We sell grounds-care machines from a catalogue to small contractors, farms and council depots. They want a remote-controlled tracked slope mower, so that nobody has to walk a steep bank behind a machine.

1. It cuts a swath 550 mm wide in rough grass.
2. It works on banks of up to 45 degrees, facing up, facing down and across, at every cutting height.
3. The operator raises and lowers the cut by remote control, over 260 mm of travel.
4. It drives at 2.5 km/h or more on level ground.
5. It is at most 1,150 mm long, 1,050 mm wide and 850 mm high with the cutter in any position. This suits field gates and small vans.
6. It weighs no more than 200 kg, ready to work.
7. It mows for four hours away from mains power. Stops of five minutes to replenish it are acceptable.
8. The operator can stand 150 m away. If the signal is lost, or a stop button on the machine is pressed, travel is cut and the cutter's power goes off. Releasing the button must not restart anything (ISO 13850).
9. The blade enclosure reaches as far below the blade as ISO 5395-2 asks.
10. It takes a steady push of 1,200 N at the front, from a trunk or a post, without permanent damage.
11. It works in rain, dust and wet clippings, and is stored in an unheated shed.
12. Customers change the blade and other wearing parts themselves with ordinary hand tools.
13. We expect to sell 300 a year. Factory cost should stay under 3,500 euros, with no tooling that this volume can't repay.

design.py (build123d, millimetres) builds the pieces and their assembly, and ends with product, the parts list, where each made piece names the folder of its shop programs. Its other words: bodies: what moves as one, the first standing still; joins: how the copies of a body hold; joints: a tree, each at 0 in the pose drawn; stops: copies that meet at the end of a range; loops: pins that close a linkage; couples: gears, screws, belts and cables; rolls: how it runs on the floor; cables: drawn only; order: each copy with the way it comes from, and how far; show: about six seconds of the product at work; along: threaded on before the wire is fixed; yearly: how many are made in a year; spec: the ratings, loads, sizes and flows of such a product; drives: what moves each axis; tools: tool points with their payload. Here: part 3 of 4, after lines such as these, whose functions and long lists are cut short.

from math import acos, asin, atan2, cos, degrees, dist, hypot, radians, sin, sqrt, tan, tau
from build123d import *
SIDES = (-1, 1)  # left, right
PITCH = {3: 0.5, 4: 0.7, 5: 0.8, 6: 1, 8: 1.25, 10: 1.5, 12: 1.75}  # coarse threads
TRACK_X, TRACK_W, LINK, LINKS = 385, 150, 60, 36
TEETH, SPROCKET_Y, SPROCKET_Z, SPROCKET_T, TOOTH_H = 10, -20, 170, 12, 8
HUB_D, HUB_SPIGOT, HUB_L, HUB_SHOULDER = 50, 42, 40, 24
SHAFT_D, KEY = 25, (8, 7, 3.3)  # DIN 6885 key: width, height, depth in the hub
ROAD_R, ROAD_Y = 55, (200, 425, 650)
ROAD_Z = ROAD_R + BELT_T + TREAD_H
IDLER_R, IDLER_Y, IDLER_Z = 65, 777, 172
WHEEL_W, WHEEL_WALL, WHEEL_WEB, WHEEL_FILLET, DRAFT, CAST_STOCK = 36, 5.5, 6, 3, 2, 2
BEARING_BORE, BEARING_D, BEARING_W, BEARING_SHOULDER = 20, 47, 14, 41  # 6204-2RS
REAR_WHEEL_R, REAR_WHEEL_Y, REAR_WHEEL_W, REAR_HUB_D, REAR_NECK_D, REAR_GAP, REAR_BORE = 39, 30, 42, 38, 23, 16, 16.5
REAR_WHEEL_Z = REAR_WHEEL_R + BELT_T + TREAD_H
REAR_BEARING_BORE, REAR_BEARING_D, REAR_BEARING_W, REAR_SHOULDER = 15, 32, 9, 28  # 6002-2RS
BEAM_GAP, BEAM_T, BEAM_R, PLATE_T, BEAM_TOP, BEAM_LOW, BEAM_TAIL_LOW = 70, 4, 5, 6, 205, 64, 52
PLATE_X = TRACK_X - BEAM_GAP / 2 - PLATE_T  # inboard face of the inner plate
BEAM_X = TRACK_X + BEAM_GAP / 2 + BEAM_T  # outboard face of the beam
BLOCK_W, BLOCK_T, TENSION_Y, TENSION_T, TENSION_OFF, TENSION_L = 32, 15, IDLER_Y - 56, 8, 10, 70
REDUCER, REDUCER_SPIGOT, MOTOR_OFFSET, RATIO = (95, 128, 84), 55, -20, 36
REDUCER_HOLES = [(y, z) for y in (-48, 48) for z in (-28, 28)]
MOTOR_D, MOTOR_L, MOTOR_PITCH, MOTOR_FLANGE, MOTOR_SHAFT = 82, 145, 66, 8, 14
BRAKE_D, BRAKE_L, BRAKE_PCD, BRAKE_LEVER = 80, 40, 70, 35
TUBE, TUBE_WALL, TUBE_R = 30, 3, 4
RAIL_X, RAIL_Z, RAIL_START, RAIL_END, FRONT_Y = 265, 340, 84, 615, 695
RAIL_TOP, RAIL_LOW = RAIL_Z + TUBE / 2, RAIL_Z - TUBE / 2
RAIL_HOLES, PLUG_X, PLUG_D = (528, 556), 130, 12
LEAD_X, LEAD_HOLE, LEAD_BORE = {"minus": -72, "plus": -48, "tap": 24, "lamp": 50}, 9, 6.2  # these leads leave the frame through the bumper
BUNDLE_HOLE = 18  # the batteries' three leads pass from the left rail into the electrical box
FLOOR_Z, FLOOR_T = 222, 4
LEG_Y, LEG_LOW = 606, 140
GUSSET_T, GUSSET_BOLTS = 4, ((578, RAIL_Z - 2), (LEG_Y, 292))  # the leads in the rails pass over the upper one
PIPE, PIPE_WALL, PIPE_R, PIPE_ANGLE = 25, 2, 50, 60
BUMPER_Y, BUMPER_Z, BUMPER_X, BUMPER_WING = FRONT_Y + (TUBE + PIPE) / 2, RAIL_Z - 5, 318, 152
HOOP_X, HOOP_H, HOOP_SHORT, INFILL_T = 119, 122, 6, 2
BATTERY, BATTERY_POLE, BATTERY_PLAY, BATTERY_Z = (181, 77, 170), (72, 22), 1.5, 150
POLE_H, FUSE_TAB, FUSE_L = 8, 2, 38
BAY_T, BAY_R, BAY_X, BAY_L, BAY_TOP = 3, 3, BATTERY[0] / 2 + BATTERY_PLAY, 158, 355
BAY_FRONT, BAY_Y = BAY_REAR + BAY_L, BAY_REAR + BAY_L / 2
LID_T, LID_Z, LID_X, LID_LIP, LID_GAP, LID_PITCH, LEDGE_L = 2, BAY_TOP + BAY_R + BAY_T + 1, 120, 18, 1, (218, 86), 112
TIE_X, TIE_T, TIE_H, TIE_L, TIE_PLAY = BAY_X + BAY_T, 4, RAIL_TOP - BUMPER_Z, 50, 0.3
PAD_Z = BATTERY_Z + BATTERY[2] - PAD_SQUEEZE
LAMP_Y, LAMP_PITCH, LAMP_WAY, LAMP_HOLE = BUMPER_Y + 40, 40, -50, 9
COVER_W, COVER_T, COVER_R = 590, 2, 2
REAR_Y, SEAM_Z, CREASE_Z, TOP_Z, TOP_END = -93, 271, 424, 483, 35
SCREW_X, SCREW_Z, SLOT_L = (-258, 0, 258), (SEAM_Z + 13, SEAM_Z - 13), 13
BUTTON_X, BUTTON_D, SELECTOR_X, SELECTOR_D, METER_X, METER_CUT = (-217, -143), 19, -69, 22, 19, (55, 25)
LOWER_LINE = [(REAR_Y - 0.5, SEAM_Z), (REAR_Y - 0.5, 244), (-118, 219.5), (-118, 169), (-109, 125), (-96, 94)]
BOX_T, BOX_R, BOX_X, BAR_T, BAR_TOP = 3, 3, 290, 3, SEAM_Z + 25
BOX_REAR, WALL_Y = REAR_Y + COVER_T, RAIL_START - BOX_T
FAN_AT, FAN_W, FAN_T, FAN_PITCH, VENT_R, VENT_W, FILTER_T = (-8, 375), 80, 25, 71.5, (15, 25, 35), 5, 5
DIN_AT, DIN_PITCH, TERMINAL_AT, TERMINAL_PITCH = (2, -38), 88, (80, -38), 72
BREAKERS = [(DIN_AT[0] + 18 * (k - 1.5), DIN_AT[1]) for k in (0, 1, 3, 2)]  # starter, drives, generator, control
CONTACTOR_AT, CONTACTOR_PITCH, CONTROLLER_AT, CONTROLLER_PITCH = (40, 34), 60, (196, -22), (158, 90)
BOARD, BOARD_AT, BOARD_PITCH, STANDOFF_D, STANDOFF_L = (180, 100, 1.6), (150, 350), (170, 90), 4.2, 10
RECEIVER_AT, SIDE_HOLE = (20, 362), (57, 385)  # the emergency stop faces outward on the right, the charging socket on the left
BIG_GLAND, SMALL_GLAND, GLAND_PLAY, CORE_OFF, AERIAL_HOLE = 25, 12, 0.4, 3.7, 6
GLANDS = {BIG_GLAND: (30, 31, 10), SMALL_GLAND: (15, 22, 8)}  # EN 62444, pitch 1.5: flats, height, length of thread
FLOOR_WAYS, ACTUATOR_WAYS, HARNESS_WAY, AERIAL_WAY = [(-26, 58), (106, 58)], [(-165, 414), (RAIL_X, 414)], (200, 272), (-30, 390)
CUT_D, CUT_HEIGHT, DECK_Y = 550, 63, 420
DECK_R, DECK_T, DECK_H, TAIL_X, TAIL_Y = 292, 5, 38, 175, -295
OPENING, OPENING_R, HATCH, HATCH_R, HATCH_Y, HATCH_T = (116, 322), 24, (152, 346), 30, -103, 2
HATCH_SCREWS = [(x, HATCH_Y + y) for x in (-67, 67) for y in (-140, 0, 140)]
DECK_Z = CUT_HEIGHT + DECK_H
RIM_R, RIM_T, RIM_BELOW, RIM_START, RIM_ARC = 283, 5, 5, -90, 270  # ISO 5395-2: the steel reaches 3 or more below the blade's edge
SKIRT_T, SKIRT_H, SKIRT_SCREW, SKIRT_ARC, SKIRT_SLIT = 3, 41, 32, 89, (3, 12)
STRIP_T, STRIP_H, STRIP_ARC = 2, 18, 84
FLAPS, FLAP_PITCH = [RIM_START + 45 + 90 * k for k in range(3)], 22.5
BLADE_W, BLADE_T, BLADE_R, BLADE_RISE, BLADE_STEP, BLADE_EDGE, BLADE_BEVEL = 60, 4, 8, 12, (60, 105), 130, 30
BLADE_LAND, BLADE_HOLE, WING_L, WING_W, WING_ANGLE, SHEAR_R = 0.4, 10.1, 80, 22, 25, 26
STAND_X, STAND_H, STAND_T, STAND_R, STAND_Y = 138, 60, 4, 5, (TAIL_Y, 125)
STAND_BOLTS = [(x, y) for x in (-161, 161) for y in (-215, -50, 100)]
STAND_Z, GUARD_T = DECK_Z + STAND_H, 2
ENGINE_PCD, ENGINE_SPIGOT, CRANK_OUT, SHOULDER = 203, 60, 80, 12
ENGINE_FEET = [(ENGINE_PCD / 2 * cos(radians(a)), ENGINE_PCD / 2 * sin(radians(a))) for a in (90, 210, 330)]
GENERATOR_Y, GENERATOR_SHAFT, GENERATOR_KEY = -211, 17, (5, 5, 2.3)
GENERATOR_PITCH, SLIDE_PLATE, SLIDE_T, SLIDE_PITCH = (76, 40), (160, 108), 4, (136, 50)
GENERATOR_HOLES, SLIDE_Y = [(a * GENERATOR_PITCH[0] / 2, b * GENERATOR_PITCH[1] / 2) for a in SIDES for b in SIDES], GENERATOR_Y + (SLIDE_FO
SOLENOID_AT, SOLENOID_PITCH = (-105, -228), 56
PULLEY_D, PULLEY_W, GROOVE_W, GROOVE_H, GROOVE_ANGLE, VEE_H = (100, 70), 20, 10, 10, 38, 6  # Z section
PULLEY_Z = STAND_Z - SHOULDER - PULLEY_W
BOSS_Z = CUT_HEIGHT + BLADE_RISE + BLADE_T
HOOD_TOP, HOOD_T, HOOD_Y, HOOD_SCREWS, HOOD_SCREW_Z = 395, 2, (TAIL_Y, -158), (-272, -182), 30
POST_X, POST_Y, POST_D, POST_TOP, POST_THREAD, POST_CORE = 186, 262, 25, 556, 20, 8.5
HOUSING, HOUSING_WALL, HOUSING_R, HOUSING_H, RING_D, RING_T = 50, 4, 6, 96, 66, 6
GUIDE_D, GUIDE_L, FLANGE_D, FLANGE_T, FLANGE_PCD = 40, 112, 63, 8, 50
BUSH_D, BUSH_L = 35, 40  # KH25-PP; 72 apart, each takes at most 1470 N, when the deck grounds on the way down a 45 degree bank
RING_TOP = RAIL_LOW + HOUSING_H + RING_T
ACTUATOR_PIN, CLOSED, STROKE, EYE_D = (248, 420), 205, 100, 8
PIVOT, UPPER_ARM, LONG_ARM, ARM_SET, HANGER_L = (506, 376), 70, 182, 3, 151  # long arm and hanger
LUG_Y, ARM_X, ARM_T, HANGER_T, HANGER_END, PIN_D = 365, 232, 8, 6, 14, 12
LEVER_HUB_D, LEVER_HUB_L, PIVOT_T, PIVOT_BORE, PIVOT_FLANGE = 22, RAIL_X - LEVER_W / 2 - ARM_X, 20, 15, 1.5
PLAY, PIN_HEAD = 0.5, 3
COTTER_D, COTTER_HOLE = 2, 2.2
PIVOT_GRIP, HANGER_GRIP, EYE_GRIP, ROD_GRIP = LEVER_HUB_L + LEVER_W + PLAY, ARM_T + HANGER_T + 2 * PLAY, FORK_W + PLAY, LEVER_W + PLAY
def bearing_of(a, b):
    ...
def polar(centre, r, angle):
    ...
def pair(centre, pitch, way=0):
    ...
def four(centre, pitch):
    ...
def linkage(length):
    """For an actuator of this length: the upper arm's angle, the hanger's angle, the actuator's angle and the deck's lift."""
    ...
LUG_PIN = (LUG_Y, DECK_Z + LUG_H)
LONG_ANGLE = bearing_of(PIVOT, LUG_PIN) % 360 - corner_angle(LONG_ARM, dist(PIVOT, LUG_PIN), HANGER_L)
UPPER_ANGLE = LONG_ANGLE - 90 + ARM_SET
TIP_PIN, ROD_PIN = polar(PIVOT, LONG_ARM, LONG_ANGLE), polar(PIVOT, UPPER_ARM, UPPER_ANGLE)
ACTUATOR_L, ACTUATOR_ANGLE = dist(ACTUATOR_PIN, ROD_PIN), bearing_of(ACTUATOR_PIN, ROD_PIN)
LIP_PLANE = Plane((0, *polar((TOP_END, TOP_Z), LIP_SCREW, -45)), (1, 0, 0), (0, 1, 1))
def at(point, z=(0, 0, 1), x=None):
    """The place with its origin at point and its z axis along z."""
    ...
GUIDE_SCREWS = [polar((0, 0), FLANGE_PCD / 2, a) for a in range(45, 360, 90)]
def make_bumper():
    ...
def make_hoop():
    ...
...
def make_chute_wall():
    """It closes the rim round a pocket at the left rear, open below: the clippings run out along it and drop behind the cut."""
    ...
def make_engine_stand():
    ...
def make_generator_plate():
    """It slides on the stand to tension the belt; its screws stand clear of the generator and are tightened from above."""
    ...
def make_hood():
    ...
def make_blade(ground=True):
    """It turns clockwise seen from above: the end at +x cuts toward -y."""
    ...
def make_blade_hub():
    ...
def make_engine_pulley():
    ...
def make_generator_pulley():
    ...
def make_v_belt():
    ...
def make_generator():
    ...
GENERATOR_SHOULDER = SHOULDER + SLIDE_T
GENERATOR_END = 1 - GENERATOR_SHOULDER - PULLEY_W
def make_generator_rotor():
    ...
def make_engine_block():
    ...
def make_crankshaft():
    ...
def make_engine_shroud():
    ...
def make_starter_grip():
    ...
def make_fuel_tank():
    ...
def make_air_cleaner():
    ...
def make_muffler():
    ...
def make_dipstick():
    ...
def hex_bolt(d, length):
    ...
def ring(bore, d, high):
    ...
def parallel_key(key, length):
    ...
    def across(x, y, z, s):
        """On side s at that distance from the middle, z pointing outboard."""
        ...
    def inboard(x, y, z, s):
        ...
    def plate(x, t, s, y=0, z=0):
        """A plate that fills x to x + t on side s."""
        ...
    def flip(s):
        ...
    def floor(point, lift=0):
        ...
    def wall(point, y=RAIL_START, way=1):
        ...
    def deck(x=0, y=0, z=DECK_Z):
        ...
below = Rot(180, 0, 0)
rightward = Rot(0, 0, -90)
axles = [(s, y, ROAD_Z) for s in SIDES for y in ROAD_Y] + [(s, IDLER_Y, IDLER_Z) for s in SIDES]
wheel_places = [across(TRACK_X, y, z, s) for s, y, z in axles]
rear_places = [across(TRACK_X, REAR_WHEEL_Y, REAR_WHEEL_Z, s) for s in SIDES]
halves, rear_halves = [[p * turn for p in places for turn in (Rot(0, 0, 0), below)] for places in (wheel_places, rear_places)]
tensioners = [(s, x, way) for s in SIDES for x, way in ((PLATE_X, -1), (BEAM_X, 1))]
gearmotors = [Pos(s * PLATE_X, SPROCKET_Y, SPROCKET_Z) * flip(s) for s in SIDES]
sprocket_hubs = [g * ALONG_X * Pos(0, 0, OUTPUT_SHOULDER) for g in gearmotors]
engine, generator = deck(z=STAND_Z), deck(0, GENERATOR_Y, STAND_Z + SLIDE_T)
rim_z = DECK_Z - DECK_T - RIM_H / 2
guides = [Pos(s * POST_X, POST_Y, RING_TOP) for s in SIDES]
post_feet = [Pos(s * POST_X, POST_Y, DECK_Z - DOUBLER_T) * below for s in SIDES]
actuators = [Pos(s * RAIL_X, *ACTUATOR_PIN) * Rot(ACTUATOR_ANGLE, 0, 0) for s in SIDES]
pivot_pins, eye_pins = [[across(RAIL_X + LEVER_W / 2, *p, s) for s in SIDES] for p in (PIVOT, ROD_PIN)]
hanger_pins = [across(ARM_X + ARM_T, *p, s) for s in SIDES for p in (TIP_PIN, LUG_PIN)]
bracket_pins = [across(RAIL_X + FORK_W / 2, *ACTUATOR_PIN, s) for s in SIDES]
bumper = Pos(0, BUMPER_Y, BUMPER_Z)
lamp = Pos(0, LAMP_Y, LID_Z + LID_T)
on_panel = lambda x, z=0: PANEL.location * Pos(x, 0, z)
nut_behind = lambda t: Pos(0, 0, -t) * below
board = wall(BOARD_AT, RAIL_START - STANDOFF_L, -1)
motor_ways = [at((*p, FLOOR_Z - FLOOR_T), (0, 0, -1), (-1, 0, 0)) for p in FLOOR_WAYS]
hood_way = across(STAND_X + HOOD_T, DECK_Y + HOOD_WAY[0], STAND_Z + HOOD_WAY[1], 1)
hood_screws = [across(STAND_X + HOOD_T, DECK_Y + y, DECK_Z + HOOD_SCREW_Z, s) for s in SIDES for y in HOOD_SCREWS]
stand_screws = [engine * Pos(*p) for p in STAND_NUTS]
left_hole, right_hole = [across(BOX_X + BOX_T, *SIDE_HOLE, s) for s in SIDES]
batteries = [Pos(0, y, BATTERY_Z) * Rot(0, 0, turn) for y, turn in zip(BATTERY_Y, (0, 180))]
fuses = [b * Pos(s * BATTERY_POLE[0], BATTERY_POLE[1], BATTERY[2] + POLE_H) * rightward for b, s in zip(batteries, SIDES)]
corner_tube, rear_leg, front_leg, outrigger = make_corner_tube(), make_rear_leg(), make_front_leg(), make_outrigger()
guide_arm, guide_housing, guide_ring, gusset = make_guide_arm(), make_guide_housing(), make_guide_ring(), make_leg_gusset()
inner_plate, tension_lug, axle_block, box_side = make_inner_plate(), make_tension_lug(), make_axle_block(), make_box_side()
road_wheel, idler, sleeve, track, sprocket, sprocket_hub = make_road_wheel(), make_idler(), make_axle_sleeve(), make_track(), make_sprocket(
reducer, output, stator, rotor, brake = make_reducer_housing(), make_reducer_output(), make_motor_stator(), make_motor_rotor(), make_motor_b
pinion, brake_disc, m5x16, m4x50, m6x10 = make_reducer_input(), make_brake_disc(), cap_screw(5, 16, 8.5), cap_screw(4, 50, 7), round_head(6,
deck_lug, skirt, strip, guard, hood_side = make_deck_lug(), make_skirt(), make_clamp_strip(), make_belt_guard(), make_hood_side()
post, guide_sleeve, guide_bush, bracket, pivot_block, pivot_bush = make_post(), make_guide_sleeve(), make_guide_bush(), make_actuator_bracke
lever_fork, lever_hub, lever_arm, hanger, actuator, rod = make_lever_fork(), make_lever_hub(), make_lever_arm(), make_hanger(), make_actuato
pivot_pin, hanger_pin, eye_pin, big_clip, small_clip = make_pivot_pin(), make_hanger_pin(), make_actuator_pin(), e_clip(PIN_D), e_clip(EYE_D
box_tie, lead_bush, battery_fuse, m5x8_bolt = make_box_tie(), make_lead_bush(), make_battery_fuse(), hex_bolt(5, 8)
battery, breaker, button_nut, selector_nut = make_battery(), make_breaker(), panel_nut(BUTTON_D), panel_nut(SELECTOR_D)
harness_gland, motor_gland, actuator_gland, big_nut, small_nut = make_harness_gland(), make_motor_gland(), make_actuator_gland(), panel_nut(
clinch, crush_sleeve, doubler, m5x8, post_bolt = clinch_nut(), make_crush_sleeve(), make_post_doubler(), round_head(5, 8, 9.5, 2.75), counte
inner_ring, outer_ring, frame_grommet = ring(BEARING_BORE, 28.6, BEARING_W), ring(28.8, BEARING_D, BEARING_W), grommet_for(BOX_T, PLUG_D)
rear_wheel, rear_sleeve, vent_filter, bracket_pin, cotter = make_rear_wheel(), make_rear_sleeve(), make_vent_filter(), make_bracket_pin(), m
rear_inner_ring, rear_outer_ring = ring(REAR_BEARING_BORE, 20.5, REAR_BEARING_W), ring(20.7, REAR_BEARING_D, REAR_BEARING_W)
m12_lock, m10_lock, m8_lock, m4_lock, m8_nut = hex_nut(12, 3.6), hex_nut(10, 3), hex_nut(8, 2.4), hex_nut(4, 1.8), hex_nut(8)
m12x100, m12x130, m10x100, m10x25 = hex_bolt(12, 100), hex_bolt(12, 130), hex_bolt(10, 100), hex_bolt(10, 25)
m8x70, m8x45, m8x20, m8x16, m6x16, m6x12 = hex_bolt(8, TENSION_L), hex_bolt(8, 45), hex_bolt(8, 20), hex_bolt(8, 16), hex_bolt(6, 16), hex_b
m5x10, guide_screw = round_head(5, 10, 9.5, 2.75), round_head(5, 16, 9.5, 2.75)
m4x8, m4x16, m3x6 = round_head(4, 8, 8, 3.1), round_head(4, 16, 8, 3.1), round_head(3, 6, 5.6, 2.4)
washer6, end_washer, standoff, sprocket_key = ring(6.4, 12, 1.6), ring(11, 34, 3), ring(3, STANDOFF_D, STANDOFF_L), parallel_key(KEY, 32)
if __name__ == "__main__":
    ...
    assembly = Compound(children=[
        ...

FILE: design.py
        *[Pos(s * (RAIL_X + TUBE / 2), LEG_Y, LEG_LOW + TUBE / 2 + 6) * flip(s) * rightward * outrigger for s in SIDES],  # Outrigger
        *[across(RAIL_X - TUBE / 2, *p, s) * crush_sleeve for s in SIDES for p in GUSSET_BOLTS],  # Crush sleeve
        *[plate(RAIL_X - TUBE / 2 - GUSSET_T, GUSSET_T, s) * gusset for s in SIDES],  # Leg gusset
        *[inboard(RAIL_X - TUBE / 2 - GUSSET_T, *p, s) * m8x45 for s in SIDES for p in GUSSET_BOLTS],  # Gusset bolt
        *[Pos(s * (POST_X + HOUSING / 2), POST_Y, RAIL_Z) * flip(s) * rightward * guide_arm for s in SIDES],  # Guide arm
        *[Pos(s * POST_X, POST_Y, RAIL_LOW) * guide_housing for s in SIDES],  # Guide housing
        *[g * Pos(0, 0, -RING_T) * guide_ring for g in guides],  # Guide ring
        *[Pos(s * RAIL_X, ACTUATOR_PIN[0], RAIL_TOP) * bracket for s in SIDES],  # Actuator bracket
        *[Pos(s * RAIL_X, *PIVOT) * pivot_block for s in SIDES],  # Pivot block
        bumper * make_bumper(),  # Bumper-1
        bumper * Pos(0, 0, HOOP_H) * make_hoop(),  # Hoop-1
        bumper * Pos(0, 0, HOOP_H) * make_hoop_infill(),  # Hoop infill-1
        lamp * make_work_lamp(),  # Work lamp-1
        lamp * make_lamp_lens(),  # Lamp lens-1
        at((PLUG_X, FRONT_Y - TUBE / 2, RAIL_Z), (0, -1, 0)) * make_frame_plug(),  # Frame plug-1
        wall((RAIL_X, RAIL_Z), RAIL_START, -1) * frame_grommet,  # Frame grommet-1
        wall((-RAIL_X, RAIL_Z), RAIL_START, -1) * grommet_for(BOX_T, BUNDLE_HOLE),  # Battery grommet-1
        Pos(LAMP_WAY, LAMP_Y, LID_Z) * grommet_for(LID_T, LAMP_HOLE),  # Lamp grommet-1
        *[wall((x, BUMPER_Z), BUMPER_Y + PIPE / 2) * lead_bush for x in LEAD_X.values()],  # Lead bush

        *[plate(PLATE_X, PLATE_T, s) * inner_plate for s in SIDES],  # Inner plate
        Pos(-BEAM_X, 0, 0) * make_left_beam(),  # Left beam-1
        Pos(BEAM_X, 0, 0) * make_right_beam(),  # Right beam-1
        *[at((s * x, TENSION_Y, IDLER_Z), (0, 1, 0), (s * way, 0, 0)) * tension_lug for s, x, way in tensioners],  # Tension lug
        *[at((s * x, IDLER_Y, IDLER_Z), (s * way, 0, 0)) * axle_block for s, x, way in tensioners],  # Axle block
        *[at((s * (x + way * TENSION_OFF), IDLER_Y - BLOCK_W / 2 - TENSION_L, IDLER_Z), (0, -1, 0), (0, 0, 1)) * m8x70 for s, x, way in tensioners],  # Tension screw
        *[at((s * (x + way * TENSION_OFF), TENSION_Y - TENSION_T / 2, IDLER_Z), (0, -1, 0), (0, 0, 1)) * m8_nut for s, x, way in tensioners],  # Tension nut
        *[p * road_wheel for p in wheel_places[:6]],  # Road wheel
        *[p * idler for p in wheel_places[6:]],  # Idler
        *[p * Pos(0, 0, WHEEL_W / 2 - BEARING_W) * outer_ring for p in halves],  # Bearing outer ring
        *[p * Pos(0, 0, WHEEL_W / 2 - BEARING_W) * inner_ring for p in halves],  # Bearing inner ring
        *[p * sleeve for p in halves],  # Axle sleeve
        *[across(BEAM_X, y, z, s) * m12x100 for s, y, z in axles[:6]],  # Wheel bolt
        *[across(BEAM_X + BLOCK_T, y, z, s) * m12x130 for s, y, z in axles[6:]],  # Idler bolt
        *[inboard(PLATE_X - BLOCK_T * (y == IDLER_Y), y, z, s) * m12_lock for s, y, z in axles],  # Axle nut
        *[p * rear_wheel for p in rear_places],  # Rear wheel
        *[p * Pos(0, 0, REAR_WHEEL_W / 2 - REAR_BEARING_W) * rear_outer_ring for p in rear_halves],  # Rear bearing outer ring
        *[p * Pos(0, 0, REAR_WHEEL_W / 2 - REAR_BEARING_W) * rear_inner_ring for p in rear_halves],  # Rear bearing inner ring
        *[p * rear_sleeve for p in rear_halves],  # Rear sleeve
        *[across(BEAM_X, REAR_WHEEL_Y, REAR_WHEEL_Z, s) * m10x100 for s in SIDES],  # Rear wheel bolt
        *[inboard(PLATE_X, REAR_WHEEL_Y, REAR_WHEEL_Z, s) * m10_lock for s in SIDES],  # Rear wheel nut
        *[g * reducer for g in gearmotors],  # Reducer housing
        *[g * output for g in gearmotors],  # Reducer output
        *[g * stator for g in gearmotors],  # Motor stator
        *[g * rotor for g in gearmotors],  # Motor rotor
        *[g * pinion for g in gearmotors],  # Reducer input
        *[g * brake for g in gearmotors],  # Motor brake
        *[g * brake_disc for g in gearmotors],  # Brake disc
        *[g * MOTOR_AXIS * Pos(*p, MOTOR_FLANGE) * m5x16 for g in gearmotors for p in MOTOR_HOLES],  # Motor screw
        *[g * MOTOR_AXIS * Pos(*p, MOTOR_L + BRAKE_L) * m4x50 for g in gearmotors for p in BRAKE_HOLES],  # Brake screw
        *[g * ALONG_X * Pos(y, z, PLATE_T) * m8x20 for g in gearmotors for y, z in REDUCER_HOLES],  # Reducer screw
        *[h * sprocket_hub for h in sprocket_hubs],  # Sprocket hub
        *[h * Pos(0, 0, HUB_SHOULDER) * Rot(0, 0, 180) * sprocket for h in sprocket_hubs],  # Sprocket
        *[h * Pos(SHAFT_D / 2 + 3, 0, HUB_L / 2 - 1) * sprocket_key for h in sprocket_hubs],  # Sprocket key
        *[h * Pos(0, 0, HUB_L + 3) * m10x25 for h in sprocket_hubs],  # Sprocket bolt
        *[Pos(s * TRACK_X, 0, 0) * track for s in SIDES],  # Track

        floor((0, 0)) * make_box_floor(),  # Box floor-1
        Pos(0, 0, 0) * make_box_front(),  # Box front-1
        *[plate(BOX_X, BOX_T, s) * box_side for s in SIDES],  # Box side
        Pos(0, BOX_REAR, SEAM_Z) * make_cross_bar(),  # Cross bar-1
        Pos(0, 0, 0) * make_cover(),  # Cover-1
        Pos(0, 0, 0) * make_lower_plate(),  # Lower plate-1
        *[wall((x, z), y, -1) * m6x10 for y, z in zip((REAR_Y, LOWER_LINE[0][0]), SCREW_Z) for x in SCREW_X],  # Cover screw
        *[LIP_PLANE.location * Pos(x, 0) * m6x10 for x in SCREW_X],  # Cover screw
        *[wall((x, z), BOX_REAR + BAR_T) * clinch for z in SCREW_Z for x in SCREW_X],  # Clinch nut
        *[LIP_PLANE.location * Pos(x, 0) * nut_behind(COVER_T + BOX_T) * clinch for x in SCREW_X],  # Clinch nut
        *[Pos(*p, LID_Z) * nut_behind(BAY_T) * clinch for p in LID_HOLES],  # Clinch nut
        *[p * nut_behind(HOOD_T + STAND_T) * clinch for p in hood_screws],  # Clinch nut
        *[p * nut_behind(STAND_T) * clinch for p in stand_screws],  # Clinch nut
        on_panel(BUTTON_X[0]) * make_power_button(),  # Power button-1
        on_panel(BUTTON_X[1]) * make_light_button(),  # Light button-1
        on_panel(BUTTON_X[1]) * make_light_lens(),  # Light lens-1
        on_panel(SELECTOR_X) * make_selector(),  # Selector-1
        on_panel(SELECTOR_X) * make_selector_knob(),  # Selector knob-1
        on_panel(METER_X) * make_battery_meter(),  # Battery meter-1
        on_panel(METER_X) * make_meter_display(),  # Meter display-1
        right_hole * make_stop_button(),  # Stop button-1

        left_hole * make_charge_socket(),  # Charge socket-1
        *[on_panel(x) * nut_behind(COVER_T) * button_nut for x in BUTTON_X],  # Button nut
        *[p * selector_nut for p in (on_panel(SELECTOR_X) * nut_behind(COVER_T), right_hole * nut_behind(BOX_T), left_hole * nut_behind(BOX_T))],  # Switch nut
        Pos(0, 0, 0) * make_battery_box(),  # Battery box-1
        *[plate(TIE_X, TIE_T, s, BUMPER_Y, BUMPER_Z) * box_tie for s in SIDES],  # Box tie
        Pos(0, 0, 0) * make_battery_tray(),  # Battery tray-1
        *[b * battery for b in batteries],  # Battery
        Pos(0, BAY_Y, PAD_Z) * make_battery_pad(),  # Battery pad-1
        Pos(0, BAY_Y, LID_Z) * below * make_battery_strap(),  # Battery strap-1
        Pos(0, 0, 0) * make_battery_lid(),  # Battery lid-1
        *[Pos(*p, LID_Z + LID_T) * m6x12 for p in LID_HOLES],  # Lid screw with thread lock
        *[f * battery_fuse for f in fuses],  # Battery fuse
        *[f * Pos(0, 0, FUSE_TAB) * m5x8_bolt for f in fuses],  # Fuse screw
        floor(DIN_AT) * make_din_rail(),  # DIN rail-1
        floor(BREAKERS[0]) * breaker,  # Starter breaker-1
        floor(BREAKERS[1]) * breaker,  # Drive breaker-1
        floor(BREAKERS[2]) * breaker,  # Generator breaker-1
        floor(BREAKERS[3]) * breaker,  # Control breaker-1
        floor(TERMINAL_AT) * make_terminal_block(),  # Terminal block-1
        floor(CONTACTOR_AT) * make_contactor(),  # Contactor-1
        floor(CONTROLLER_AT) * make_motor_controller(),  # Motor controller-1
        *[floor(p, t) * m4x8 for holes, t in ((DIN_HOLES, 1), (TERMINAL_HOLES, 3), (CONTACTOR_HOLES, 2), (CONTROLLER_HOLES, 3)) for p in holes],  # Floor screw
        *[wall(p, RAIL_START, -1) * standoff for p in BOARD_HOLES],  # Standoff
        board * make_relay_board(),  # Relay board-1
        *[wall(p, RAIL_START - STANDOFF_L - BOARD[2], -1) * m3x6 for p in BOARD_HOLES],  # Board screw
        wall(RECEIVER_AT, WALL_Y, -1) * make_receiver(),  # Receiver-1
        *[inboard(BOX_X, *FAN_AT, s) * vent_filter for s in SIDES],  # Vent filter
        inboard(BOX_X - FILTER_T, *FAN_AT, 1) * make_fan(),  # Fan-1
        *[across(BOX_X + BOX_T, *p, s) * m4x16 for s in SIDES for p in FAN_HOLES],  # Fan screw
        *[inboard(BOX_X - FILTER_T, *p, -1) * m4_lock for p in FAN_HOLES],  # Filter nut
        wall(AERIAL_WAY, WALL_Y) * grommet_for(BOX_T, AERIAL_HOLE),  # Aerial grommet-1
        *[p * motor_gland for p in motor_ways],  # Motor gland
        *[p * harness_gland for p in (wall(HARNESS_WAY), hood_way)],  # Harness gland
        *[wall(p) * actuator_gland for p in ACTUATOR_WAYS],  # Actuator gland
        *[p * nut_behind(t) * big_nut for p, t in zip((*motor_ways, wall(HARNESS_WAY), hood_way), (FLOOR_T, FLOOR_T, BOX_T, HOOD_T))],  # Large gland nut
        *[wall(p) * nut_behind(BOX_T) * small_nut for p in ACTUATOR_WAYS],  # Small gland nut

        deck() * make_deck_plate(),  # Deck plate-1
        deck(z=DECK_Z - DECK_T) * make_belt_hatch(),  # Belt hatch-1
        *[deck(*p) * nut_behind(DECK_T + HATCH_T) * m5x8 for p in HATCH_SCREWS],  # Hatch screw
        deck(z=rim_z) * make_deck_rim(),  # Deck rim-1
        deck(z=rim_z) * make_chute_wall(),  # Chute wall-1
        *[plate(ARM_X, ARM_T, s, LUG_Y, DECK_Z) * deck_lug for s in SIDES],  # Deck lug
        *[p * doubler for p in post_feet],  # Post doubler
        *[deck(z=rim_z) * Rot(0, 0, a) * skirt for a in FLAPS],  # Skirt
        *[deck(z=rim_z) * Rot(0, 0, a) * strip for a in FLAPS],  # Clamp strip
        *[deck(z=rim_z) * p * m5x10 for p in radial(RIM_R + RIM_T + SKIRT_T + STRIP_T, 0, RIM_ANGLES)],  # Skirt screw
        deck() * make_engine_stand(),  # Engine stand-1
        *[deck(0, y + way * 6) * guard for y, way in zip(STAND_Y, (1, -1))],  # Belt guard
        *[deck(*p) * nut_behind(DECK_T) * m8x20 for p in STAND_BOLTS],  # Stand bolt
        *[across(RAIL_X + TUBE / 2, *p, s) * m8_lock for s in SIDES for p in GUSSET_BOLTS],  # Lock nut
        *[deck(*p, DECK_Z + STAND_T) * m8_lock for p in STAND_BOLTS],  # Lock nut
        *[Pos(*p, LID_Z) * below * m6x12 for p in LAMP_HOLES],  # Lamp bolt
        engine * make_engine_block(),  # Engine block-1
        engine * make_crankshaft(),  # Crankshaft-1
        engine * make_engine_shroud(),  # Engine shroud-1
        engine * make_starter_grip(),  # Starter grip-1
        engine * make_fuel_tank(),  # Fuel tank-1
        engine * make_air_cleaner(),  # Air cleaner-1
        engine * make_muffler(),  # Muffler-1
        engine * make_dipstick(),  # Dipstick-1
        *[engine * Pos(*p) * nut_behind(STAND_T) * m8x20 for p in ENGINE_FEET],  # Engine bolt
        generator * make_generator(),  # Generator-1
        generator * make_generator_rotor(),  # Generator rotor-1
        deck(0, GENERATOR_Y, STAND_Z) * make_generator_plate(),  # Generator plate-1
        *[p * Pos(0, 0, SLIDE_T) * washer6 for p in stand_screws[2:]],  # Generator washer
        *[p * Pos(0, 0, SLIDE_T + 1.6) * m6x16 for p in stand_screws[2:]],  # Slide screw
        *[generator * Pos(*p) * nut_behind(SLIDE_T) * m8x16 for p in GENERATOR_HOLES],  # Generator bolt
        engine * Pos(SHAFT_D / 2 + 3, 0, -SHOULDER - 31) * parallel_key(KEY, 56),  # Crank key-1
        generator * Pos(GENERATOR_SHAFT / 2 + 2, 0, -GENERATOR_SHOULDER - PULLEY_W / 2) * parallel_key(GENERATOR_KEY, 14),  # Generator key-1
        deck(z=PULLEY_Z) * make_engine_pulley(),  # Engine pulley-1
        deck(0, GENERATOR_Y, PULLEY_Z) * make_generator_pulley(),  # Generator pulley-1
        deck(0, GENERATOR_Y, PULLEY_Z) * below * ring(6.6, 22, 2),  # Pulley washer-1
        deck(0, GENERATOR_Y, PULLEY_Z - 2) * below * m6x16,  # Pulley bolt-1
        deck(z=PULLEY_Z + PULLEY_W / 2) * make_v_belt(),  # V-belt-1
        deck(z=BOSS_Z) * make_blade_hub(),  # Blade hub-1
        deck(z=CUT_HEIGHT) * make_blade(),  # Blade-1
        *[p * end_washer for p in [h * Pos(0, 0, HUB_L) for h in sprocket_hubs] + [deck(z=BOSS_Z - BLADE_T) * below]],  # End washer
        deck(z=BOSS_Z - BLADE_T - 3) * below * hex_bolt(10, 30),  # Blade bolt-1
        *[deck(*p, BOSS_Z - BLADE_T) * below * m6x12 for p in pair((0, 0), 2 * SHEAR_R)],  # Shear screw
        engine * Pos(*SOLENOID_AT) * Rot(0, 0, 90) * make_starter_solenoid(),  # Starter solenoid-1
        *[p * Pos(0, 0, 2) * m6x12 for p in stand_screws[:2]],  # Solenoid screw
        engine * make_hood(),  # Hood-1
        *[engine * plate(STAND_X, HOOD_T, s) * hood_side for s in SIDES],  # Hood side
        *[p * m6x12 for p in hood_screws],  # Hood screw
        deck(-11, HOOD_Y[1] - 6, HOOD_TOP) * make_transmitter(),  # Transmitter-1

        *[Pos(s * POST_X, POST_Y, DECK_Z) * post for s in SIDES],  # Post
        *[p * post_bolt for p in post_feet],  # Post bolt
        *[g * guide_sleeve for g in guides],  # Guide sleeve
        *[g * Pos(0, 0, z) * guide_bush for g in guides for z in (FLANGE_T - BUSH_L, FLANGE_T - GUIDE_L)],  # Guide bush
        *[g * Pos(*p, FLANGE_T) * guide_screw for g in guides for p in GUIDE_SCREWS],  # Guide screw
        *[at((s * RAIL_X + way * PIVOT_T / 2, *PIVOT), (way, 0, 0)) * pivot_bush for s in SIDES for way in SIDES],  # Pivot bush
        *[Pos(s * RAIL_X, *PIVOT) * Rot(UPPER_ANGLE - 90, 0, 0) * Rot(0, 0, 180) * lever_fork for s in SIDES],  # Lever fork
        *[inboard(ARM_X + LEVER_HUB_L, *PIVOT, s) * lever_hub for s in SIDES],  # Lever hub
        *[plate(ARM_X, ARM_T, s, *PIVOT) * Rot(LONG_ANGLE, 0, 0) * lever_arm for s in SIDES],  # Lever arm
        *[plate(ARM_X - PLAY - HANGER_T, HANGER_T, s, *TIP_PIN) * Rot(bearing_of(TIP_PIN, LUG_PIN), 0, 0) * hanger for s in SIDES],  # Hanger
        *[a * actuator for a in actuators],  # Actuator body
        *[a * Pos(0, ACTUATOR_L, 0) * rod for a in actuators],  # Actuator rod
        *[p * pivot_pin for p in pivot_pins],  # Pivot pin
        *[p * hanger_pin for p in hanger_pins],  # Hanger pin
        *[p * eye_pin for p in eye_pins],  # Actuator pin
        *[p * nut_behind(grip + 0.025) * big_clip for pins, grip in ((pivot_pins, PIVOT_GRIP), (hanger_pins, HANGER_GRIP)) for p in pins],  # Large clip
        *[p * nut_behind(ROD_GRIP + 0.025) * small_clip for p in eye_pins],  # Small clip
        *[p * bracket_pin for p in bracket_pins],  # Bracket pin
        *[p * Pos(0, 0, -EYE_GRIP - COTTER_HOLE / 2) * Rot(0, 0, 90 * s) * cotter for p, s in zip(bracket_pins, SIDES)],  # Spring cotter
    ])


# ---------------------------------------------------------------- product

ORANGE, ZINC, BLACK, RUBBER = "#ee3a0c paint", "zinc steel", "#1c1c1e plastic", "#3a383c rubber"
S235, DC01, FREE_CUTTING = "mild steel S235", "steel DC01", "free-cutting steel 11SMnPb30"
ENGINE = "petrol engine 224 cc 6.6 kW, vertical shaft, 12 V electric and recoil start, 1.5 L tank"
REDUCER_UNIT, MOTOR = "spur reducer 36:1, sealed, offset 25 mm output", "brushed DC motor 24 V 500 W, 1.9 N m"
BRAKE = "holding brake 24 V 13 W, 5 N m, applied without power, with hand release"
ACTUATOR = "linear actuator 24 V 3 A 1500 N, 100 mm stroke, self-locking lead screw, limit switches"
GENERATOR = "generator 28 V 1 kW, permanent magnet, with rectifier and regulator"
LAMP, METER = "LED work lamp 24 V 18 W", "battery meter 24 V"
BEARING, REAR_BEARING = "sealed ball bearing 6204-2RS, 20 x 47 x 14", "sealed ball bearing 6002-2RS, 15 x 32 x 9"
BREAKER_AMPS = {"Starter breaker": 63, "Drive breaker": 63, "Generator breaker": 40, "Control breaker": 16}
LIGHT_BUTTON, SELECTOR = "lit push button 19 mm 24 V 5 A, latching", "selector switch 22 mm 24 V 5 A, three positions, spring return, three contacts"


def made(material, finish, *names):
    return {name: {"folder": name.lower().replace(" ", "_"), "material": material, "finish": finish} for name in names}


def unit(name, finish, material, grams, *threads):
    return {"bought": name, "finish": finish, "material": material, "grams": grams, **({"threads": list(threads)} if threads else {})}


def thread(d, start, end, male=False, pitch=None):
    return {"male": male, "d": d, "pitch": pitch or PITCH[d], "from": list(start), "to": list(end)}


def copies(name, *numbers):
    """Copies by number; one number n alone gives all from 1 to n."""
    return [f"{name}-{k}" for k in (numbers if len(numbers) > 1 else range(1, numbers[0] + 1))]


def each(name, *numbers):
    return [f"{name}-{k}" for k in numbers]


def put(names, way=None, travel=60):
    names = [names] if isinstance(names, str) else names
    return {"put": names, "from": list(way), "travel": travel} if way else {"put": names}


def group(name, *steps):
    return {"group": name, "steps": list(steps)}


STANDARD = {
    "Gusset bolt": "ISO4017 M8x45", "Tension screw": "ISO4017 M8x70", "Tension nut": "ISO4032 M8", "Wheel bolt": "ISO4017 M12x100", "Idler bolt": "ISO4017 M12x130",
    "Axle nut": "ISO7040 M12", "Lamp bolt": "ISO4017 M6x12", "Reducer screw": "ISO4017 M8x20", "Sprocket bolt": "ISO4017 M10x25",
    "Cover screw": "ISO7380 M6x10", "Lid screw with thread lock": "ISO4017 M6x12", "Hood screw": "ISO4017 M6x12", "Floor screw": "ISO7045 M4x8", "Fan screw": "ISO7045 M4x16",
    "Board screw": "ISO7045 M3x6", "Standoff": f"STANDOFF M3x{STANDOFF_L}", "Skirt screw": "ISO7380 M5x10", "Solenoid screw": "ISO4017 M6x12", "Stand bolt": "ISO4017 M8x20",
    "Lock nut": "ISO7040 M8", "Engine bolt": "ISO4017 M8x20", "Generator washer": "ISO7089 M6", "Generator bolt": "ISO4017 M8x16", "Pulley bolt": "ISO4017 M6x16",
    "Blade bolt": "ISO4017 M10x30", "Shear screw": "ISO4017 M6x12", "Hatch screw": "ISO7380 M5x8", "Post bolt": "ISO10642 M10x25", "Guide screw": "ISO7380 M5x16",
    "Motor screw": "ISO4762 M5x16", "Brake screw": "ISO4762 M4x50", "Large clip": "DIN6799 9", "Small clip": "DIN6799 6", "Clinch nut": "CLINCH M6", "Slide screw": "ISO4017 M6x16",
    "Rear wheel bolt": "ISO4017 M10x100", "Rear wheel nut": "ISO7040 M10", "Filter nut": "ISO10511 M4", "Fuse screw": "ISO4017 M5x8",
}

pieces = {
    **made(S235, ORANGE, "Cross tube", "Rear leg", "Left rail", "Right rail", "Corner tube", "Front member", "Front leg", "Outrigger", "Crush sleeve", "Leg gusset", "Guide arm", "Guide housing", "Guide ring",
           "Actuator bracket", "Pivot block", "Bumper", "Hoop", "Hoop infill", "Battery box", "Box tie", "Inner plate", "Left beam", "Right beam", "Tension lug",
           "Box floor", "Box front", "Box side", "Cross bar", "Lower plate", "Engine stand", "Belt guard", "Deck plate", "Deck rim", "Deck lug",
           "Chute wall", "Post doubler", "Lever fork", "Lever hub", "Lever arm", "Hanger"),
    **made(DC01, ORANGE, "Cover", "Hood", "Hood side", "Belt hatch"),
    **made(DC01, ORANGE, "Battery tray"),
    **made(S235, ORANGE, "Battery strap"),
    **made(DC01, ZINC, "Clamp strip"),
    **made(S235, ZINC, "Axle block", "Sprocket hub", "Generator plate"),
    **made("structural steel S355", ZINC, "Sprocket"),
    **made(FREE_CUTTING, ZINC, "Axle sleeve", "Rear sleeve", "Guide sleeve"),
    **made("steel C45", ZINC, "Blade hub", "Pivot pin", "Hanger pin", "Actuator pin", "Bracket pin", "Rear wheel"),
    **made("hardened shaft steel", "chrome", "Post"),
    **made("alloy steel 42CrMo4", "black paint", "Blade"),
    **made("aluminium 6061-T6", "aluminium", "Engine pulley", "Generator pulley"),
    **made("cast iron", "black paint", "Road wheel", "Idler"),
    **made("rubber CR", "black rubber", "Skirt"),
    **made("foam", "black foam", "Battery pad"),
    **made("FR4", "green", "Relay board"),
    **made(DC01, ORANGE, "Battery lid"),
    **{name: {"bought": standard} for name, standard in STANDARD.items()},
    "Track": unit("rubber track 150 x 60 x 36 with steel cores and cords", RUBBER, "rubber", 10000),
    "Bearing outer ring": unit(BEARING, "steel", "steel", 70),
    "Bearing inner ring": unit(BEARING, "steel", "steel", 36),
    "Rear bearing outer ring": unit(REAR_BEARING, "steel", "steel", 20),
    "Rear bearing inner ring": unit(REAR_BEARING, "steel", "steel", 10),
    "Reducer housing": unit(REDUCER_UNIT, "#77767a paint", "aluminium", 2000, *[thread(8, (0, y, z), (-18, y, z)) for y, z in REDUCER_HOLES],
                            *[thread(5, (MOTOR_AXIS * Pos(*p)).position, (MOTOR_AXIS * Pos(*p, -11)).position) for p in MOTOR_HOLES]),
    "Reducer output": unit(REDUCER_UNIT, "steel", "steel", 1100, thread(10, (OUTPUT_END, 0, 0), (OUTPUT_END - 28, 0, 0))),
    "Reducer input": unit(REDUCER_UNIT, "steel", "steel", 130),
    "Motor stator": unit(MOTOR, "black paint", "steel", 2200, *[thread(4, (MOTOR_AXIS * Pos(*p, MOTOR_L)).position, (MOTOR_AXIS * Pos(*p, MOTOR_L - 13)).position) for p in BRAKE_HOLES]),
    "Motor rotor": unit(MOTOR, "copper", "steel", 1500),
    "Motor brake": unit(BRAKE, ZINC, "steel", 800),
    "Brake disc": unit(BRAKE, "steel", "steel", 80),
    "Engine block": unit(ENGINE, "aluminium", "aluminium", 8600, *[thread(8, (*p, 0), (*p, 19)) for p in ENGINE_FEET]),
    "Crankshaft": unit(ENGINE, "steel", "steel", 4000, thread(10, (0, 0, -CRANK_OUT), (0, 0, 32 - CRANK_OUT))),
    "Engine shroud": unit(ENGINE, BLACK, "PP", 1000),
    "Starter grip": unit(ENGINE, "#323234 plastic", "PP", 40),
    "Fuel tank": unit(ENGINE, BLACK, "HDPE", 600),
    "Air cleaner": unit(ENGINE, "#262628 plastic", "PP", 420),
    "Muffler": unit(ENGINE, "#2a2624 paint", "steel", 1300),
    "Dipstick": unit(ENGINE, "#323234 plastic", "PA6", 40),
    "Generator": unit(GENERATOR, "aluminium", "aluminium", 2900, *[thread(8, (*p, 0), (*p, 15)) for p in GENERATOR_HOLES]),
    "Generator rotor": unit(GENERATOR, "steel", "steel", 1400, thread(6, (0, 0, GENERATOR_END), (0, 0, GENERATOR_END + 18))),
    "V-belt": unit("cogged V-belt ZX 25.5, 10 x 6, datum length 672", "black rubber", "rubber", 45),
    "Actuator body": unit(ACTUATOR, "#d2d0d4 paint", "aluminium", 850),
    "Actuator rod": unit(ACTUATOR, "aluminium", "aluminium", 150),
    "Guide bush": unit("linear ball bearing KH25-PP, 25 x 35 x 40, sealed, 1670 N static", "steel", "steel", 66),
    "Spring cotter": unit("spring cotter 2 x 40 for an 8 mm pin", ZINC, "steel", 2),
    "Pivot bush": unit("flanged sintered bronze bush 12 x 15 x 10", "bronze", "bronze", 6),
    "Sprocket key": unit("parallel key DIN 6885 B 8 x 7 x 32", "steel", "steel", 14),
    "Crank key": unit("parallel key DIN 6885 B 8 x 7 x 56", "steel", "steel", 25),
    "Generator key": unit("parallel key DIN 6885 B 5 x 5 x 14", "steel", "steel", 3),
    "End washer": unit("washer DIN 440 M10, 11 x 34 x 3", ZINC, "steel", 19),
    "Pulley washer": unit("washer DIN 440 M6, 6.6 x 22 x 2", ZINC, "steel", 5),
    "Battery": unit("sealed lead-acid battery 12 V 24 Ah", "#1d5c55 plastic", "ABS", 6500,
                    *[thread(5, (s * BATTERY_POLE[0], BATTERY_POLE[1], BATTERY[2] + POLE_H), (s * BATTERY_POLE[0], BATTERY_POLE[1], BATTERY[2])) for s in SIDES]),
    "Battery fuse": unit("battery pole fuse 100 A, slow, with holder", BLACK, "PA6", 40),
    "DIN rail": unit("DIN rail 35 x 7.5, 104 long", ZINC, "steel", 35),
    **{name: unit(f"DC circuit breaker {amps} A, curve C, one pole, for DIN rail", "white plastic", "PA6", 110) for name, amps in BREAKER_AMPS.items()},
    "Terminal block": unit("distribution terminal block, two poles 100 A", "white plastic", "PA6", 120),
    "Contactor": unit("DC contactor 24 V 100 A", BLACK, "steel", 330),
    "Starter solenoid": unit("starter solenoid 100 A, coil 24 V 1 A", "brass", "steel", 220),
    "Motor controller": unit("motor controller 24 V, two H-bridges of 60 A, two brake outputs fed from its key input, radio pulse inputs, mixing, ramps and failsafe", "black paint", "aluminium", 750),
    "Receiver": unit("radio receiver 2.4 GHz 5 V, six channels, with failsafe", BLACK, "ABS", 15),
    "Transmitter": unit("radio transmitter 2.4 GHz, six channels, 500 m", "#eeeaf0 plastic", "ABS", 480),
    "Fan": unit("fan 24 V 2 W, 80 x 80 x 25", BLACK, "PBT", 80, *[thread(4, (*p, 0), (*p, FAN_T)) for p in four((0, 0), (FAN_PITCH, FAN_PITCH))]),
    **{name: unit(f"cable gland M{d} x 1.5 for {cables}", BLACK, "PA6", grams, thread(d, (0, 0, 0), (0, 0, -GLANDS[d][2]), True, 1.5))
       for name, d, cables, grams in (("Harness gland", BIG_GLAND, "four cables of 5 to 6", 20), ("Motor gland", BIG_GLAND, "three cables of 4 to 5", 20), ("Actuator gland", SMALL_GLAND, "a cable of 3 to 6.5", 4))},
    **{name: unit(f"gland lock nut M{d} x 1.5", "nickel", "brass", grams, thread(d, (0, 0, 0), (0, 0, high), pitch=1.5))
       for name, d, high, grams in (("Large gland nut", BIG_GLAND, 5, 10), ("Small gland nut", SMALL_GLAND, 4, 3))},
    "Vent filter": unit("fan filter 80 x 80 with foam mat, IP54", BLACK, "ABS", 15),
    "Lead bush": unit("rubber cable sleeve 9 x 6 x 28", "black rubber", "rubber", 1),
    "Aerial grommet": unit("rubber grommet 6 x 2 for 3 mm sheet", "black rubber", "rubber", 1),
    "Frame grommet": unit("rubber grommet 12 x 8 for 3 mm sheet", "black rubber", "rubber", 1),
    "Battery grommet": unit("rubber grommet 18 x 14 for 3 mm sheet", "black rubber", "rubber", 2),
    "Lamp grommet": unit("rubber grommet 9 x 5 for 2 mm sheet", "black rubber", "rubber", 1),
    "Frame plug": unit("rubber blanking plug 12", "black rubber", "rubber", 1),
    "Power button": unit("metal push button 19 mm 24 V 5 A, latching", "chrome", "stainless steel", 25, thread(BUTTON_D, (0, 0, 0), (0, 0, -18), True, 1)),
    "Light button": unit(LIGHT_BUTTON, "chrome", "stainless steel", 22, thread(BUTTON_D, (0, 0, 0), (0, 0, -18), True, 1)),
    "Light lens": unit(LIGHT_BUTTON, "#19c88c plastic", "PC", 1),
    "Selector": unit(SELECTOR, "chrome", "zinc", 45, thread(SELECTOR_D, (0, 0, 0), (0, 0, -16), True, 1)),
    "Selector knob": unit(SELECTOR, BLACK, "PA6", 5),
    "Stop button": unit("emergency stop switch 22 mm 24 V 5 A, twist to release", "red plastic", "PA6", 45, thread(SELECTOR_D, (0, 0, 0), (0, 0, -16), True, 1)),
    "Charge socket": unit("charging socket 22 mm, two poles 10 A, with cap", "chrome", "zinc", 20, thread(SELECTOR_D, (0, 0, 0), (0, 0, -10), True, 1)),
    **{name: unit(f"panel nut M{d} x 1", "nickel", "brass", 4, thread(d, (0, 0, 0), (0, 0, 3), pitch=1)) for name, d in (("Button nut", BUTTON_D), ("Switch nut", SELECTOR_D))},
    "Battery meter": unit(METER, "#2c2a32 plastic", "ABS", 30),
    "Meter display": unit(METER, "#7d8a70 plastic", "PC", 2),
    "Work lamp": unit(LAMP, "black paint", "aluminium", 280, *[thread(6, (*p, 0), (*p, 12)) for p in pair((0, 0), LAMP_PITCH)]),
    "Lamp lens": unit(LAMP, "clear", "PC", 18),
}

pieces["Tension lug"]["threads"] = [thread(8, (TENSION_OFF, 0, -TENSION_T / 2), (TENSION_OFF, 0, TENSION_T / 2))]
for name in ("Cover screw", "Skirt screw", "Hatch screw", "Post bolt", "Guide screw", "Motor screw", "Brake screw"):
    pieces[name]["finish"] = ZINC

X, Y, Z = (1, 0, 0), (0, 1, 0), (0, 0, 1)
LEFT, BACK, UNDER = (-1, 0, 0), (0, -1, 0), (0, 0, -1)
HANDS = [(1, -1, "left"), (2, 1, "right")]  # copy number, side, name
BEAMS, RAILS = {1: "Left beam-1", 2: "Right beam-1"}, {1: "Left rail-1", 2: "Right rail-1"}
ENGINE_PARTS = ["Engine block-1", "Engine shroud-1", "Starter grip-1", "Fuel tank-1", "Air cleaner-1", "Muffler-1", "Dipstick-1"]


def wheel_entry(name, wheel_copy, k, n, y, z, fittings=("Bearing outer ring", "Bearing inner ring", "Axle sleeve")):
    """A wheel's body, its copy, the pairs of its outer rings, inner rings and sleeves, the number of its side, and its axle."""
    return name, wheel_copy, [each(fitting, 2 * k - 1, 2 * k) for fitting in fittings], n, (HANDS[n - 1][1] * TRACK_X, y, z)


ROAD_WHEELS = [wheel_entry(f"{hand} road wheel {i + 1}", f"Road wheel-{3 * n - 2 + i}", 3 * n - 2 + i, n, y, ROAD_Z) for n, _, hand in HANDS for i, y in enumerate(ROAD_Y)]
IDLERS = [wheel_entry(f"{hand} idler", f"Idler-{n}", 6 + n, n, IDLER_Y, IDLER_Z) for n, _, hand in HANDS]
REAR_WHEELS = [wheel_entry(f"{hand} rear wheel", f"Rear wheel-{n}", n, n, REAR_WHEEL_Y, REAR_WHEEL_Z, ("Rear bearing outer ring", "Rear bearing inner ring", "Rear sleeve")) for n, _, hand in HANDS]
WHEELS = ROAD_WHEELS + IDLERS + REAR_WHEELS


def hinge(name, on, moves, point, axis=X, **more):
    return {"name": name, "type": "hinge", "on": on, "moves": moves, "at": list(point), "axis": list(axis), **more}


def span(index, now):
    values = [linkage(CLOSED + STROKE * k / 20)[index] - now for k in range(21)]
    return [round(min(values), 2), round(max(values), 2)]


bodies = {
    "frame": ["Cross tube-1"],
    "deck": ["Deck plate-1", "Deck rim-1", "Chute wall-1", *copies("Deck lug", 2), *copies("Skirt", 3), *copies("Clamp strip", 3), *copies("Skirt screw", len(RIM_ANGLES)),
             "Engine stand-1", *copies("Belt guard", 2), "Generator plate-1", *copies("Slide screw", 4),
             *copies("Stand bolt", 6), *each("Lock nut", *range(5, 11)), *ENGINE_PARTS, *copies("Engine bolt", 3), "Generator-1", *copies("Generator washer", 4), *copies("Generator bolt", 4),
             "V-belt-1", "Starter solenoid-1", *copies("Solenoid screw", 2), "Hood-1", *copies("Hood side", 2), *copies("Hood screw", 4), "Transmitter-1",
             "Harness gland-2", "Large gland nut-4", *each("Clinch nut", *range(14, 24)), "Belt hatch-1", *copies("Hatch screw", 6),
             *copies("Post", 2), *copies("Post doubler", 2), *copies("Post bolt", 2), *each("Hanger pin", 2, 4), *each("Large clip", 4, 6)],
    "blade": ["Crankshaft-1", "Crank key-1", "Engine pulley-1", "Blade hub-1", "Blade-1", "End washer-3", "Blade bolt-1", *copies("Shear screw", 2)],
    "generator rotor": ["Generator rotor-1", "Generator key-1", "Generator pulley-1", "Pulley washer-1", "Pulley bolt-1"],
    **{name: [wheel_copy, *fittings[0]] for name, wheel_copy, fittings, _, _ in WHEELS},
}
joints = [
    {"name": "lift", "type": "slide", "on": "frame", "moves": "deck", "at": [0, POST_Y, RING_TOP - GUIDE_L / 2], "axis": Z, "range": span(3, 0)},
    hinge("blade", "deck", "blade", (0, DECK_Y, STAND_Z), UNDER),
    hinge("generator", "deck", "generator rotor", (0, DECK_Y + GENERATOR_Y, STAND_Z), UNDER),
    *[hinge(name, "frame", name, axle, LEFT) for name, _, _, _, axle in WHEELS],
]
couples = [{"follows": "generator", "drive": "blade", "between": ["Generator pulley-1", "Engine pulley-1"], "belt": "V-belt-1"}]
couples += [{"follows": name, "drive": f"{HANDS[n - 1][2]} track", "between": [wheel_copy, f"Sprocket-{n}"], "belt": f"Track-{n}"} for name, wheel_copy, _, n, _ in WHEELS]
drives = [{"joint": "blade", "by": ["Engine block-1", "Crankshaft-1"], "rated": 14, "peak": 15, "speed": 3200 * 6}]
loops, stops = [], []

CLINCHED = {"Cross bar-1": copies("Clinch nut", 6), "Box front-1": each("Clinch nut", 7, 8, 9), "Battery box-1": each("Clinch nut", *range(10, 14)), "Engine stand-1": each("Clinch nut", *range(14, 24))}

# All welds are MIG fillets, made before coating. Each screw without a lock nut is set with medium thread locker
joins = [["Hoop-1", "Bumper-1", "weld"], ["Hoop infill-1", "Hoop-1", "weld"], ["Hoop infill-1", "Bumper-1", "weld"], ["Bumper-1", "Front member-1", "weld"],
         ["Battery box-1", "Bumper-1", "weld"], ["Battery tray-1", "Battery box-1", "weld"], ["Battery tray-1", "Bumper-1", "weld"], ["Battery strap-1", "Battery lid-1", "weld"],
         *[[c, other, "weld"] for c in copies("Box tie", 2) for other in ("Battery box-1", "Bumper-1", "Front member-1")],
         ["Box floor-1", "Cross tube-1", "weld"], ["Box front-1", "Box floor-1", "weld"], ["Cross bar-1", "Box floor-1", "weld"], ["Deck rim-1", "Deck plate-1", "weld"],
         ["Chute wall-1", "Deck plate-1", "weld"], ["Chute wall-1", "Deck rim-1", "weld"],
         *[[c, tube, "weld"] for c, tube in zip(copies("Crush sleeve", 4), (RAILS[1], "Front leg-1", RAILS[2], "Front leg-2"))],
         ["Frame plug-1", "Front member-1", "snap"], ["Frame grommet-1", "Box front-1", "snap"], ["Aerial grommet-1", "Box front-1", "snap"],
         ["Battery grommet-1", "Box front-1", "snap"], ["Lamp grommet-1", "Battery lid-1", "snap"], *[[c, "Bumper-1", "press"] for c in copies("Lead bush", len(LEAD_X))],
         ["Battery meter-1", "Cover-1", "snap"], *[[f"{name}-1", "DIN rail-1", "snap"] for name in BREAKER_AMPS],
         ["Receiver-1", "Box front-1", "glue"], ["Battery pad-1", "Battery strap-1", "glue"],  # both by double-sided tape
         ["Lamp lens-1", "Work lamp-1", "glue"], ["Meter display-1", "Battery meter-1", "glue"],  # these windows come bonded in
         ["Transmitter-1", "Hood-1", "rests"],  # it lies there only while the mower is parked; the operator takes it along
         *[[c, "Box front-1", "press"] for c in copies("Standoff", 4)], *[[c, sheet, "press"] for sheet, nuts in CLINCHED.items() for c in nuts],
         *[[c, wheel_copy, "press"] for _, wheel_copy, fittings, _, _ in WHEELS for c in fittings[0]],
         *[[c, p, "snap"] for c, p in zip(copies("Large clip", 6) + copies("Small clip", 2) + copies("Spring cotter", 2),
                                            copies("Pivot pin", 2) + copies("Hanger pin", 4) + copies("Actuator pin", 2) + copies("Bracket pin", 2))]]

for n, s, hand in HANDS:
    both = (2 * n - 1, 2 * n)
    bodies |= {
        f"{hand} sprocket": [f"{name}-{n}" for name in ("Reducer output", "Sprocket hub", "Sprocket", "Sprocket key", "End washer", "Sprocket bolt")],
        f"{hand} rotor": [f"Motor rotor-{n}", f"Reducer input-{n}", f"Brake disc-{n}"],
        f"{hand} lever": [*[f"{name}-{n}" for name in ("Lever fork", "Lever hub", "Lever arm", "Pivot pin", "Large clip")], f"Hanger pin-{both[0]}", f"Large clip-{both[0] + 2}", f"Actuator pin-{n}", f"Small clip-{n}"],
        f"{hand} hanger": [f"Hanger-{n}"],
        f"{hand} actuator": [f"Actuator body-{n}"],
        f"{hand} rod": [f"Actuator rod-{n}"],
    }
    joints += [
        hinge(f"{hand} track", "frame", f"{hand} sprocket", (s * TRACK_X, SPROCKET_Y, SPROCKET_Z), LEFT),
        hinge(f"{hand} rotor", "frame", f"{hand} rotor", (s * (PLATE_X - REDUCER[0] - MOTOR_L / 2), SPROCKET_Y + MOTOR_OFFSET, SPROCKET_Z), LEFT),
        hinge(f"{hand} lever", "frame", f"{hand} lever", (s * RAIL_X, *PIVOT), range=span(0, UPPER_ANGLE)),
        hinge(f"{hand} hanger", f"{hand} lever", f"{hand} hanger", (s * ARM_X, *TIP_PIN)),
        hinge(f"{hand} actuator tilt", "frame", f"{hand} actuator", (s * RAIL_X, *ACTUATOR_PIN), range=span(2, ACTUATOR_ANGLE)),
        {"name": f"{hand} actuator", "type": "slide", "on": f"{hand} actuator", "moves": f"{hand} rod", "at": [s * RAIL_X, *polar(ACTUATOR_PIN, 165, ACTUATOR_ANGLE)],
         "axis": [0, *polar((0, 0), 1, ACTUATOR_ANGLE)], "range": [CLOSED - ACTUATOR_L, CLOSED + STROKE - ACTUATOR_L]},
    ]
    loops += [{"between": [f"{hand} rod", f"{hand} lever"], "at": [s * RAIL_X, *ROD_PIN], "axis": X},
              {"between": [f"{hand} hanger", "deck"], "at": [s * ARM_X, *LUG_PIN], "axis": X}]  # the deck's weight keeps this pin at the end of its slot
    # The actuator's own limit switches end its stroke just short of these stops
    stops += [{"joint": f"{hand} actuator", "at": end - ACTUATOR_L, "between": [f"Actuator rod-{n}", f"Actuator body-{n}"]} for end in (CLOSED, CLOSED + STROKE)]
    couples += [{"follows": f"{hand} rotor", "drive": f"{hand} track", "ratio": RATIO, "between": [f"Reducer input-{n}", f"Reducer output-{n}"], "unit": True}]
    # 1.9 N m x 36 x 0.92 = 63 N m, which climbs a 45 degree bank; 3000 rpm unloaded / 36 x 600 mm a turn = 3 km/h
    drives += [{"joint": f"{hand} track", "by": [f"Motor stator-{n}", f"Motor rotor-{n}"], "rated": 63, "peak": 140, "speed": 500, "brake": True},
               {"joint": f"{hand} actuator", "by": [f"Actuator body-{n}", f"Actuator rod-{n}"], "rated": 1500, "peak": 1800, "speed": 6, "brake": True}]  # its screw locks itself
    joins += [[f"{a}-{n}", b if b[-1].isdigit() else f"{b}-{n}", "weld"] for a, b in (
        ("Rear leg", "Cross tube-1"), ("Rear leg", RAILS[n]), ("Corner tube", RAILS[n]), ("Corner tube", "Front member-1"), ("Front leg", RAILS[n]), ("Outrigger", "Front leg"),
        ("Inner plate", "Outrigger"), ("Inner plate", "Cross tube-1"), ("Inner plate", "Box floor-1"), ("Inner plate", BEAMS[n]), ("Guide arm", RAILS[n]), ("Guide housing", "Guide arm"),
        ("Guide ring", "Guide housing"), ("Actuator bracket", RAILS[n]), ("Pivot block", RAILS[n]), ("Box side", "Box floor-1"), ("Box side", "Box front-1"),
        ("Box side", "Cross bar-1"), ("Sprocket", "Sprocket hub"), ("Deck lug", "Deck plate-1"), ("Belt guard", "Engine stand-1"), ("Hood side", "Hood-1"),
        ("Post doubler", "Deck plate-1"), ("Lever hub", "Lever fork"), ("Lever arm", "Lever hub"))]
    joins += [[f"Tension lug-{both[0]}", f"Inner plate-{n}", "weld"], [f"Tension lug-{both[1]}", BEAMS[n], "weld"], [RAILS[n], "Box front-1", "weld"],
              *[[c, f"Guide sleeve-{n}", "press"] for c in each("Guide bush", *both)], *[[c, f"Pivot block-{n}", "press"] for c in each("Pivot bush", *both)]]


def sided(step):
    """The steps for the left side, then those for the right; step takes the copy number, the outboard and inboard ways, and the name."""
    return [one for n, s, hand in HANDS for one in step(n, (s, 0, 0), (-s, 0, 0), hand)]


def wheel_steps(name, wheel_copy, fittings, n, axle):
    s = HANDS[n - 1][1]
    steps = [put(wheel_copy)]
    for outer, inner, sleeve, way in zip(*fittings, ((s, 0, 0), (-s, 0, 0))):
        steps += [put([outer, inner], way, 30), put(sleeve, way, 30)]
    return [group(name, *steps), put(f"@{name}", Y if axle[2] == IDLER_Z else UNDER, 160)]


PANEL_OUT, PANEL_IN = (0, -1, 1), (0, 1, -1)
order = [
    # The chassis is welded in a jig, whose two parallel mandrels hold the guide rings square, and then coated.
    put("Cross tube-1"), put(copies("Rear leg", 2), Z), put([RAILS[1], RAILS[2]], Z), put(copies("Corner tube", 2), Z), put("Front member-1", Z), put(copies("Front leg", 2), UNDER),
    put(copies("Crush sleeve", 2), LEFT, 40), put(each("Crush sleeve", 3, 4), X, 40),
    put("Box floor-1", BACK),
    group("front wall", put("Box front-1"), put(CLINCHED["Box front-1"], (0, -1, -1), 10), put(copies("Standoff", 4), Y, 15)), put("@front wall", BACK, 200),
    *sided(lambda n, out, inward, hand: [
        put(f"Outrigger-{n}", out), put(f"Box side-{n}", out),
        group(f"{hand} beam", put(f"Inner plate-{n}"), put(f"Tension lug-{2 * n - 1}", inward), put(BEAMS[n], out), put(f"Tension lug-{2 * n}", out)), put(f"@{hand} beam", out),
        group(f"{hand} guide", put(f"Guide housing-{n}"), put(f"Guide ring-{n}", Z), put(f"Guide arm-{n}", out)), put(f"@{hand} guide", inward),
        put([f"Actuator bracket-{n}", f"Pivot block-{n}"], Z)]),
    group("rear wall", put("Cross bar-1"), put(CLINCHED["Cross bar-1"], Y, 10)), put("@rear wall", BACK),
    group("guard", put("Bumper-1"), group("battery box", put("Battery box-1"), put(CLINCHED["Battery box-1"], UNDER, 10), put("Battery tray-1", UNDER, 200)), put("@battery box", Y),
          put("Box tie-1", LEFT), put("Box tie-2", X), put("Hoop infill-1", Z), put("Hoop-1", Z, 160)), put("@guard", Y, 200),
    # Running gear
    *[step for one in ROAD_WHEELS + IDLERS for step in wheel_steps(*one)],
    *sided(lambda n, out, inward, hand: [
        put(f"Leg gusset-{n}", inward), put(each("Gusset bolt", 2 * n - 1, 2 * n), inward), put(each("Lock nut", 2 * n - 1, 2 * n), out, 20),
        put(f"Axle block-{2 * n - 1}", inward), put(f"Axle block-{2 * n}", out),
        put([*each("Wheel bolt", 3 * n - 2, 3 * n - 1, 3 * n), f"Idler bolt-{n}"], out, 140), put(each("Axle nut", 3 * n - 2, 3 * n - 1, 3 * n, 6 + n), inward, 30),
        *[step for k, way in ((2 * n - 1, inward), (2 * n, out)) for step in (
            group(f"tensioner {k}", put(f"Tension screw-{k}"), put(f"Tension nut-{k}", Y, 80)), {"put": [f"@tensioner {k}"], "path": [[0, -45, 0], [60 * way[0], 0, 0], [0, 240, 0]]})],
        group(f"{hand} drive", put([f"Reducer housing-{n}", f"Reducer input-{n}", f"Reducer output-{n}"]), put([f"Motor stator-{n}", f"Motor rotor-{n}"], inward),
              put(each("Motor screw", *range(4 * n - 3, 4 * n + 1)), inward, 160), put([f"Motor brake-{n}", f"Brake disc-{n}"], inward), put(each("Brake screw", 3 * n - 2, 3 * n - 1, 3 * n), inward)),
        {"put": [f"@{hand} drive"], "path": [[60 * inward[0], 0, 0], [0, -200, 0]]},
        put(each("Reducer screw", *range(4 * n - 3, 4 * n + 1)), out, 30), put(f"Sprocket key-{n}", Y, 10),
        group(f"{hand} sprocket", put(f"Sprocket hub-{n}"), put(f"Sprocket-{n}", out)), put(f"@{hand} sprocket", out), put(f"End washer-{n}", out), put(f"Sprocket bolt-{n}", out),
        *wheel_steps(*REAR_WHEELS[n - 1]), put(f"Rear wheel bolt-{n}", out, 110), put(f"Rear wheel nut-{n}", inward, 30),
        group(f"{hand} sleeve", put(f"Guide sleeve-{n}"), put(f"Guide bush-{2 * n - 1}", Z, 50), put(f"Guide bush-{2 * n}", UNDER, 50)), put(f"@{hand} sleeve", Z, 120),
        put(f"Pivot bush-{2 * n - 1}", LEFT, 20), put(f"Pivot bush-{2 * n}", X, 20)]),
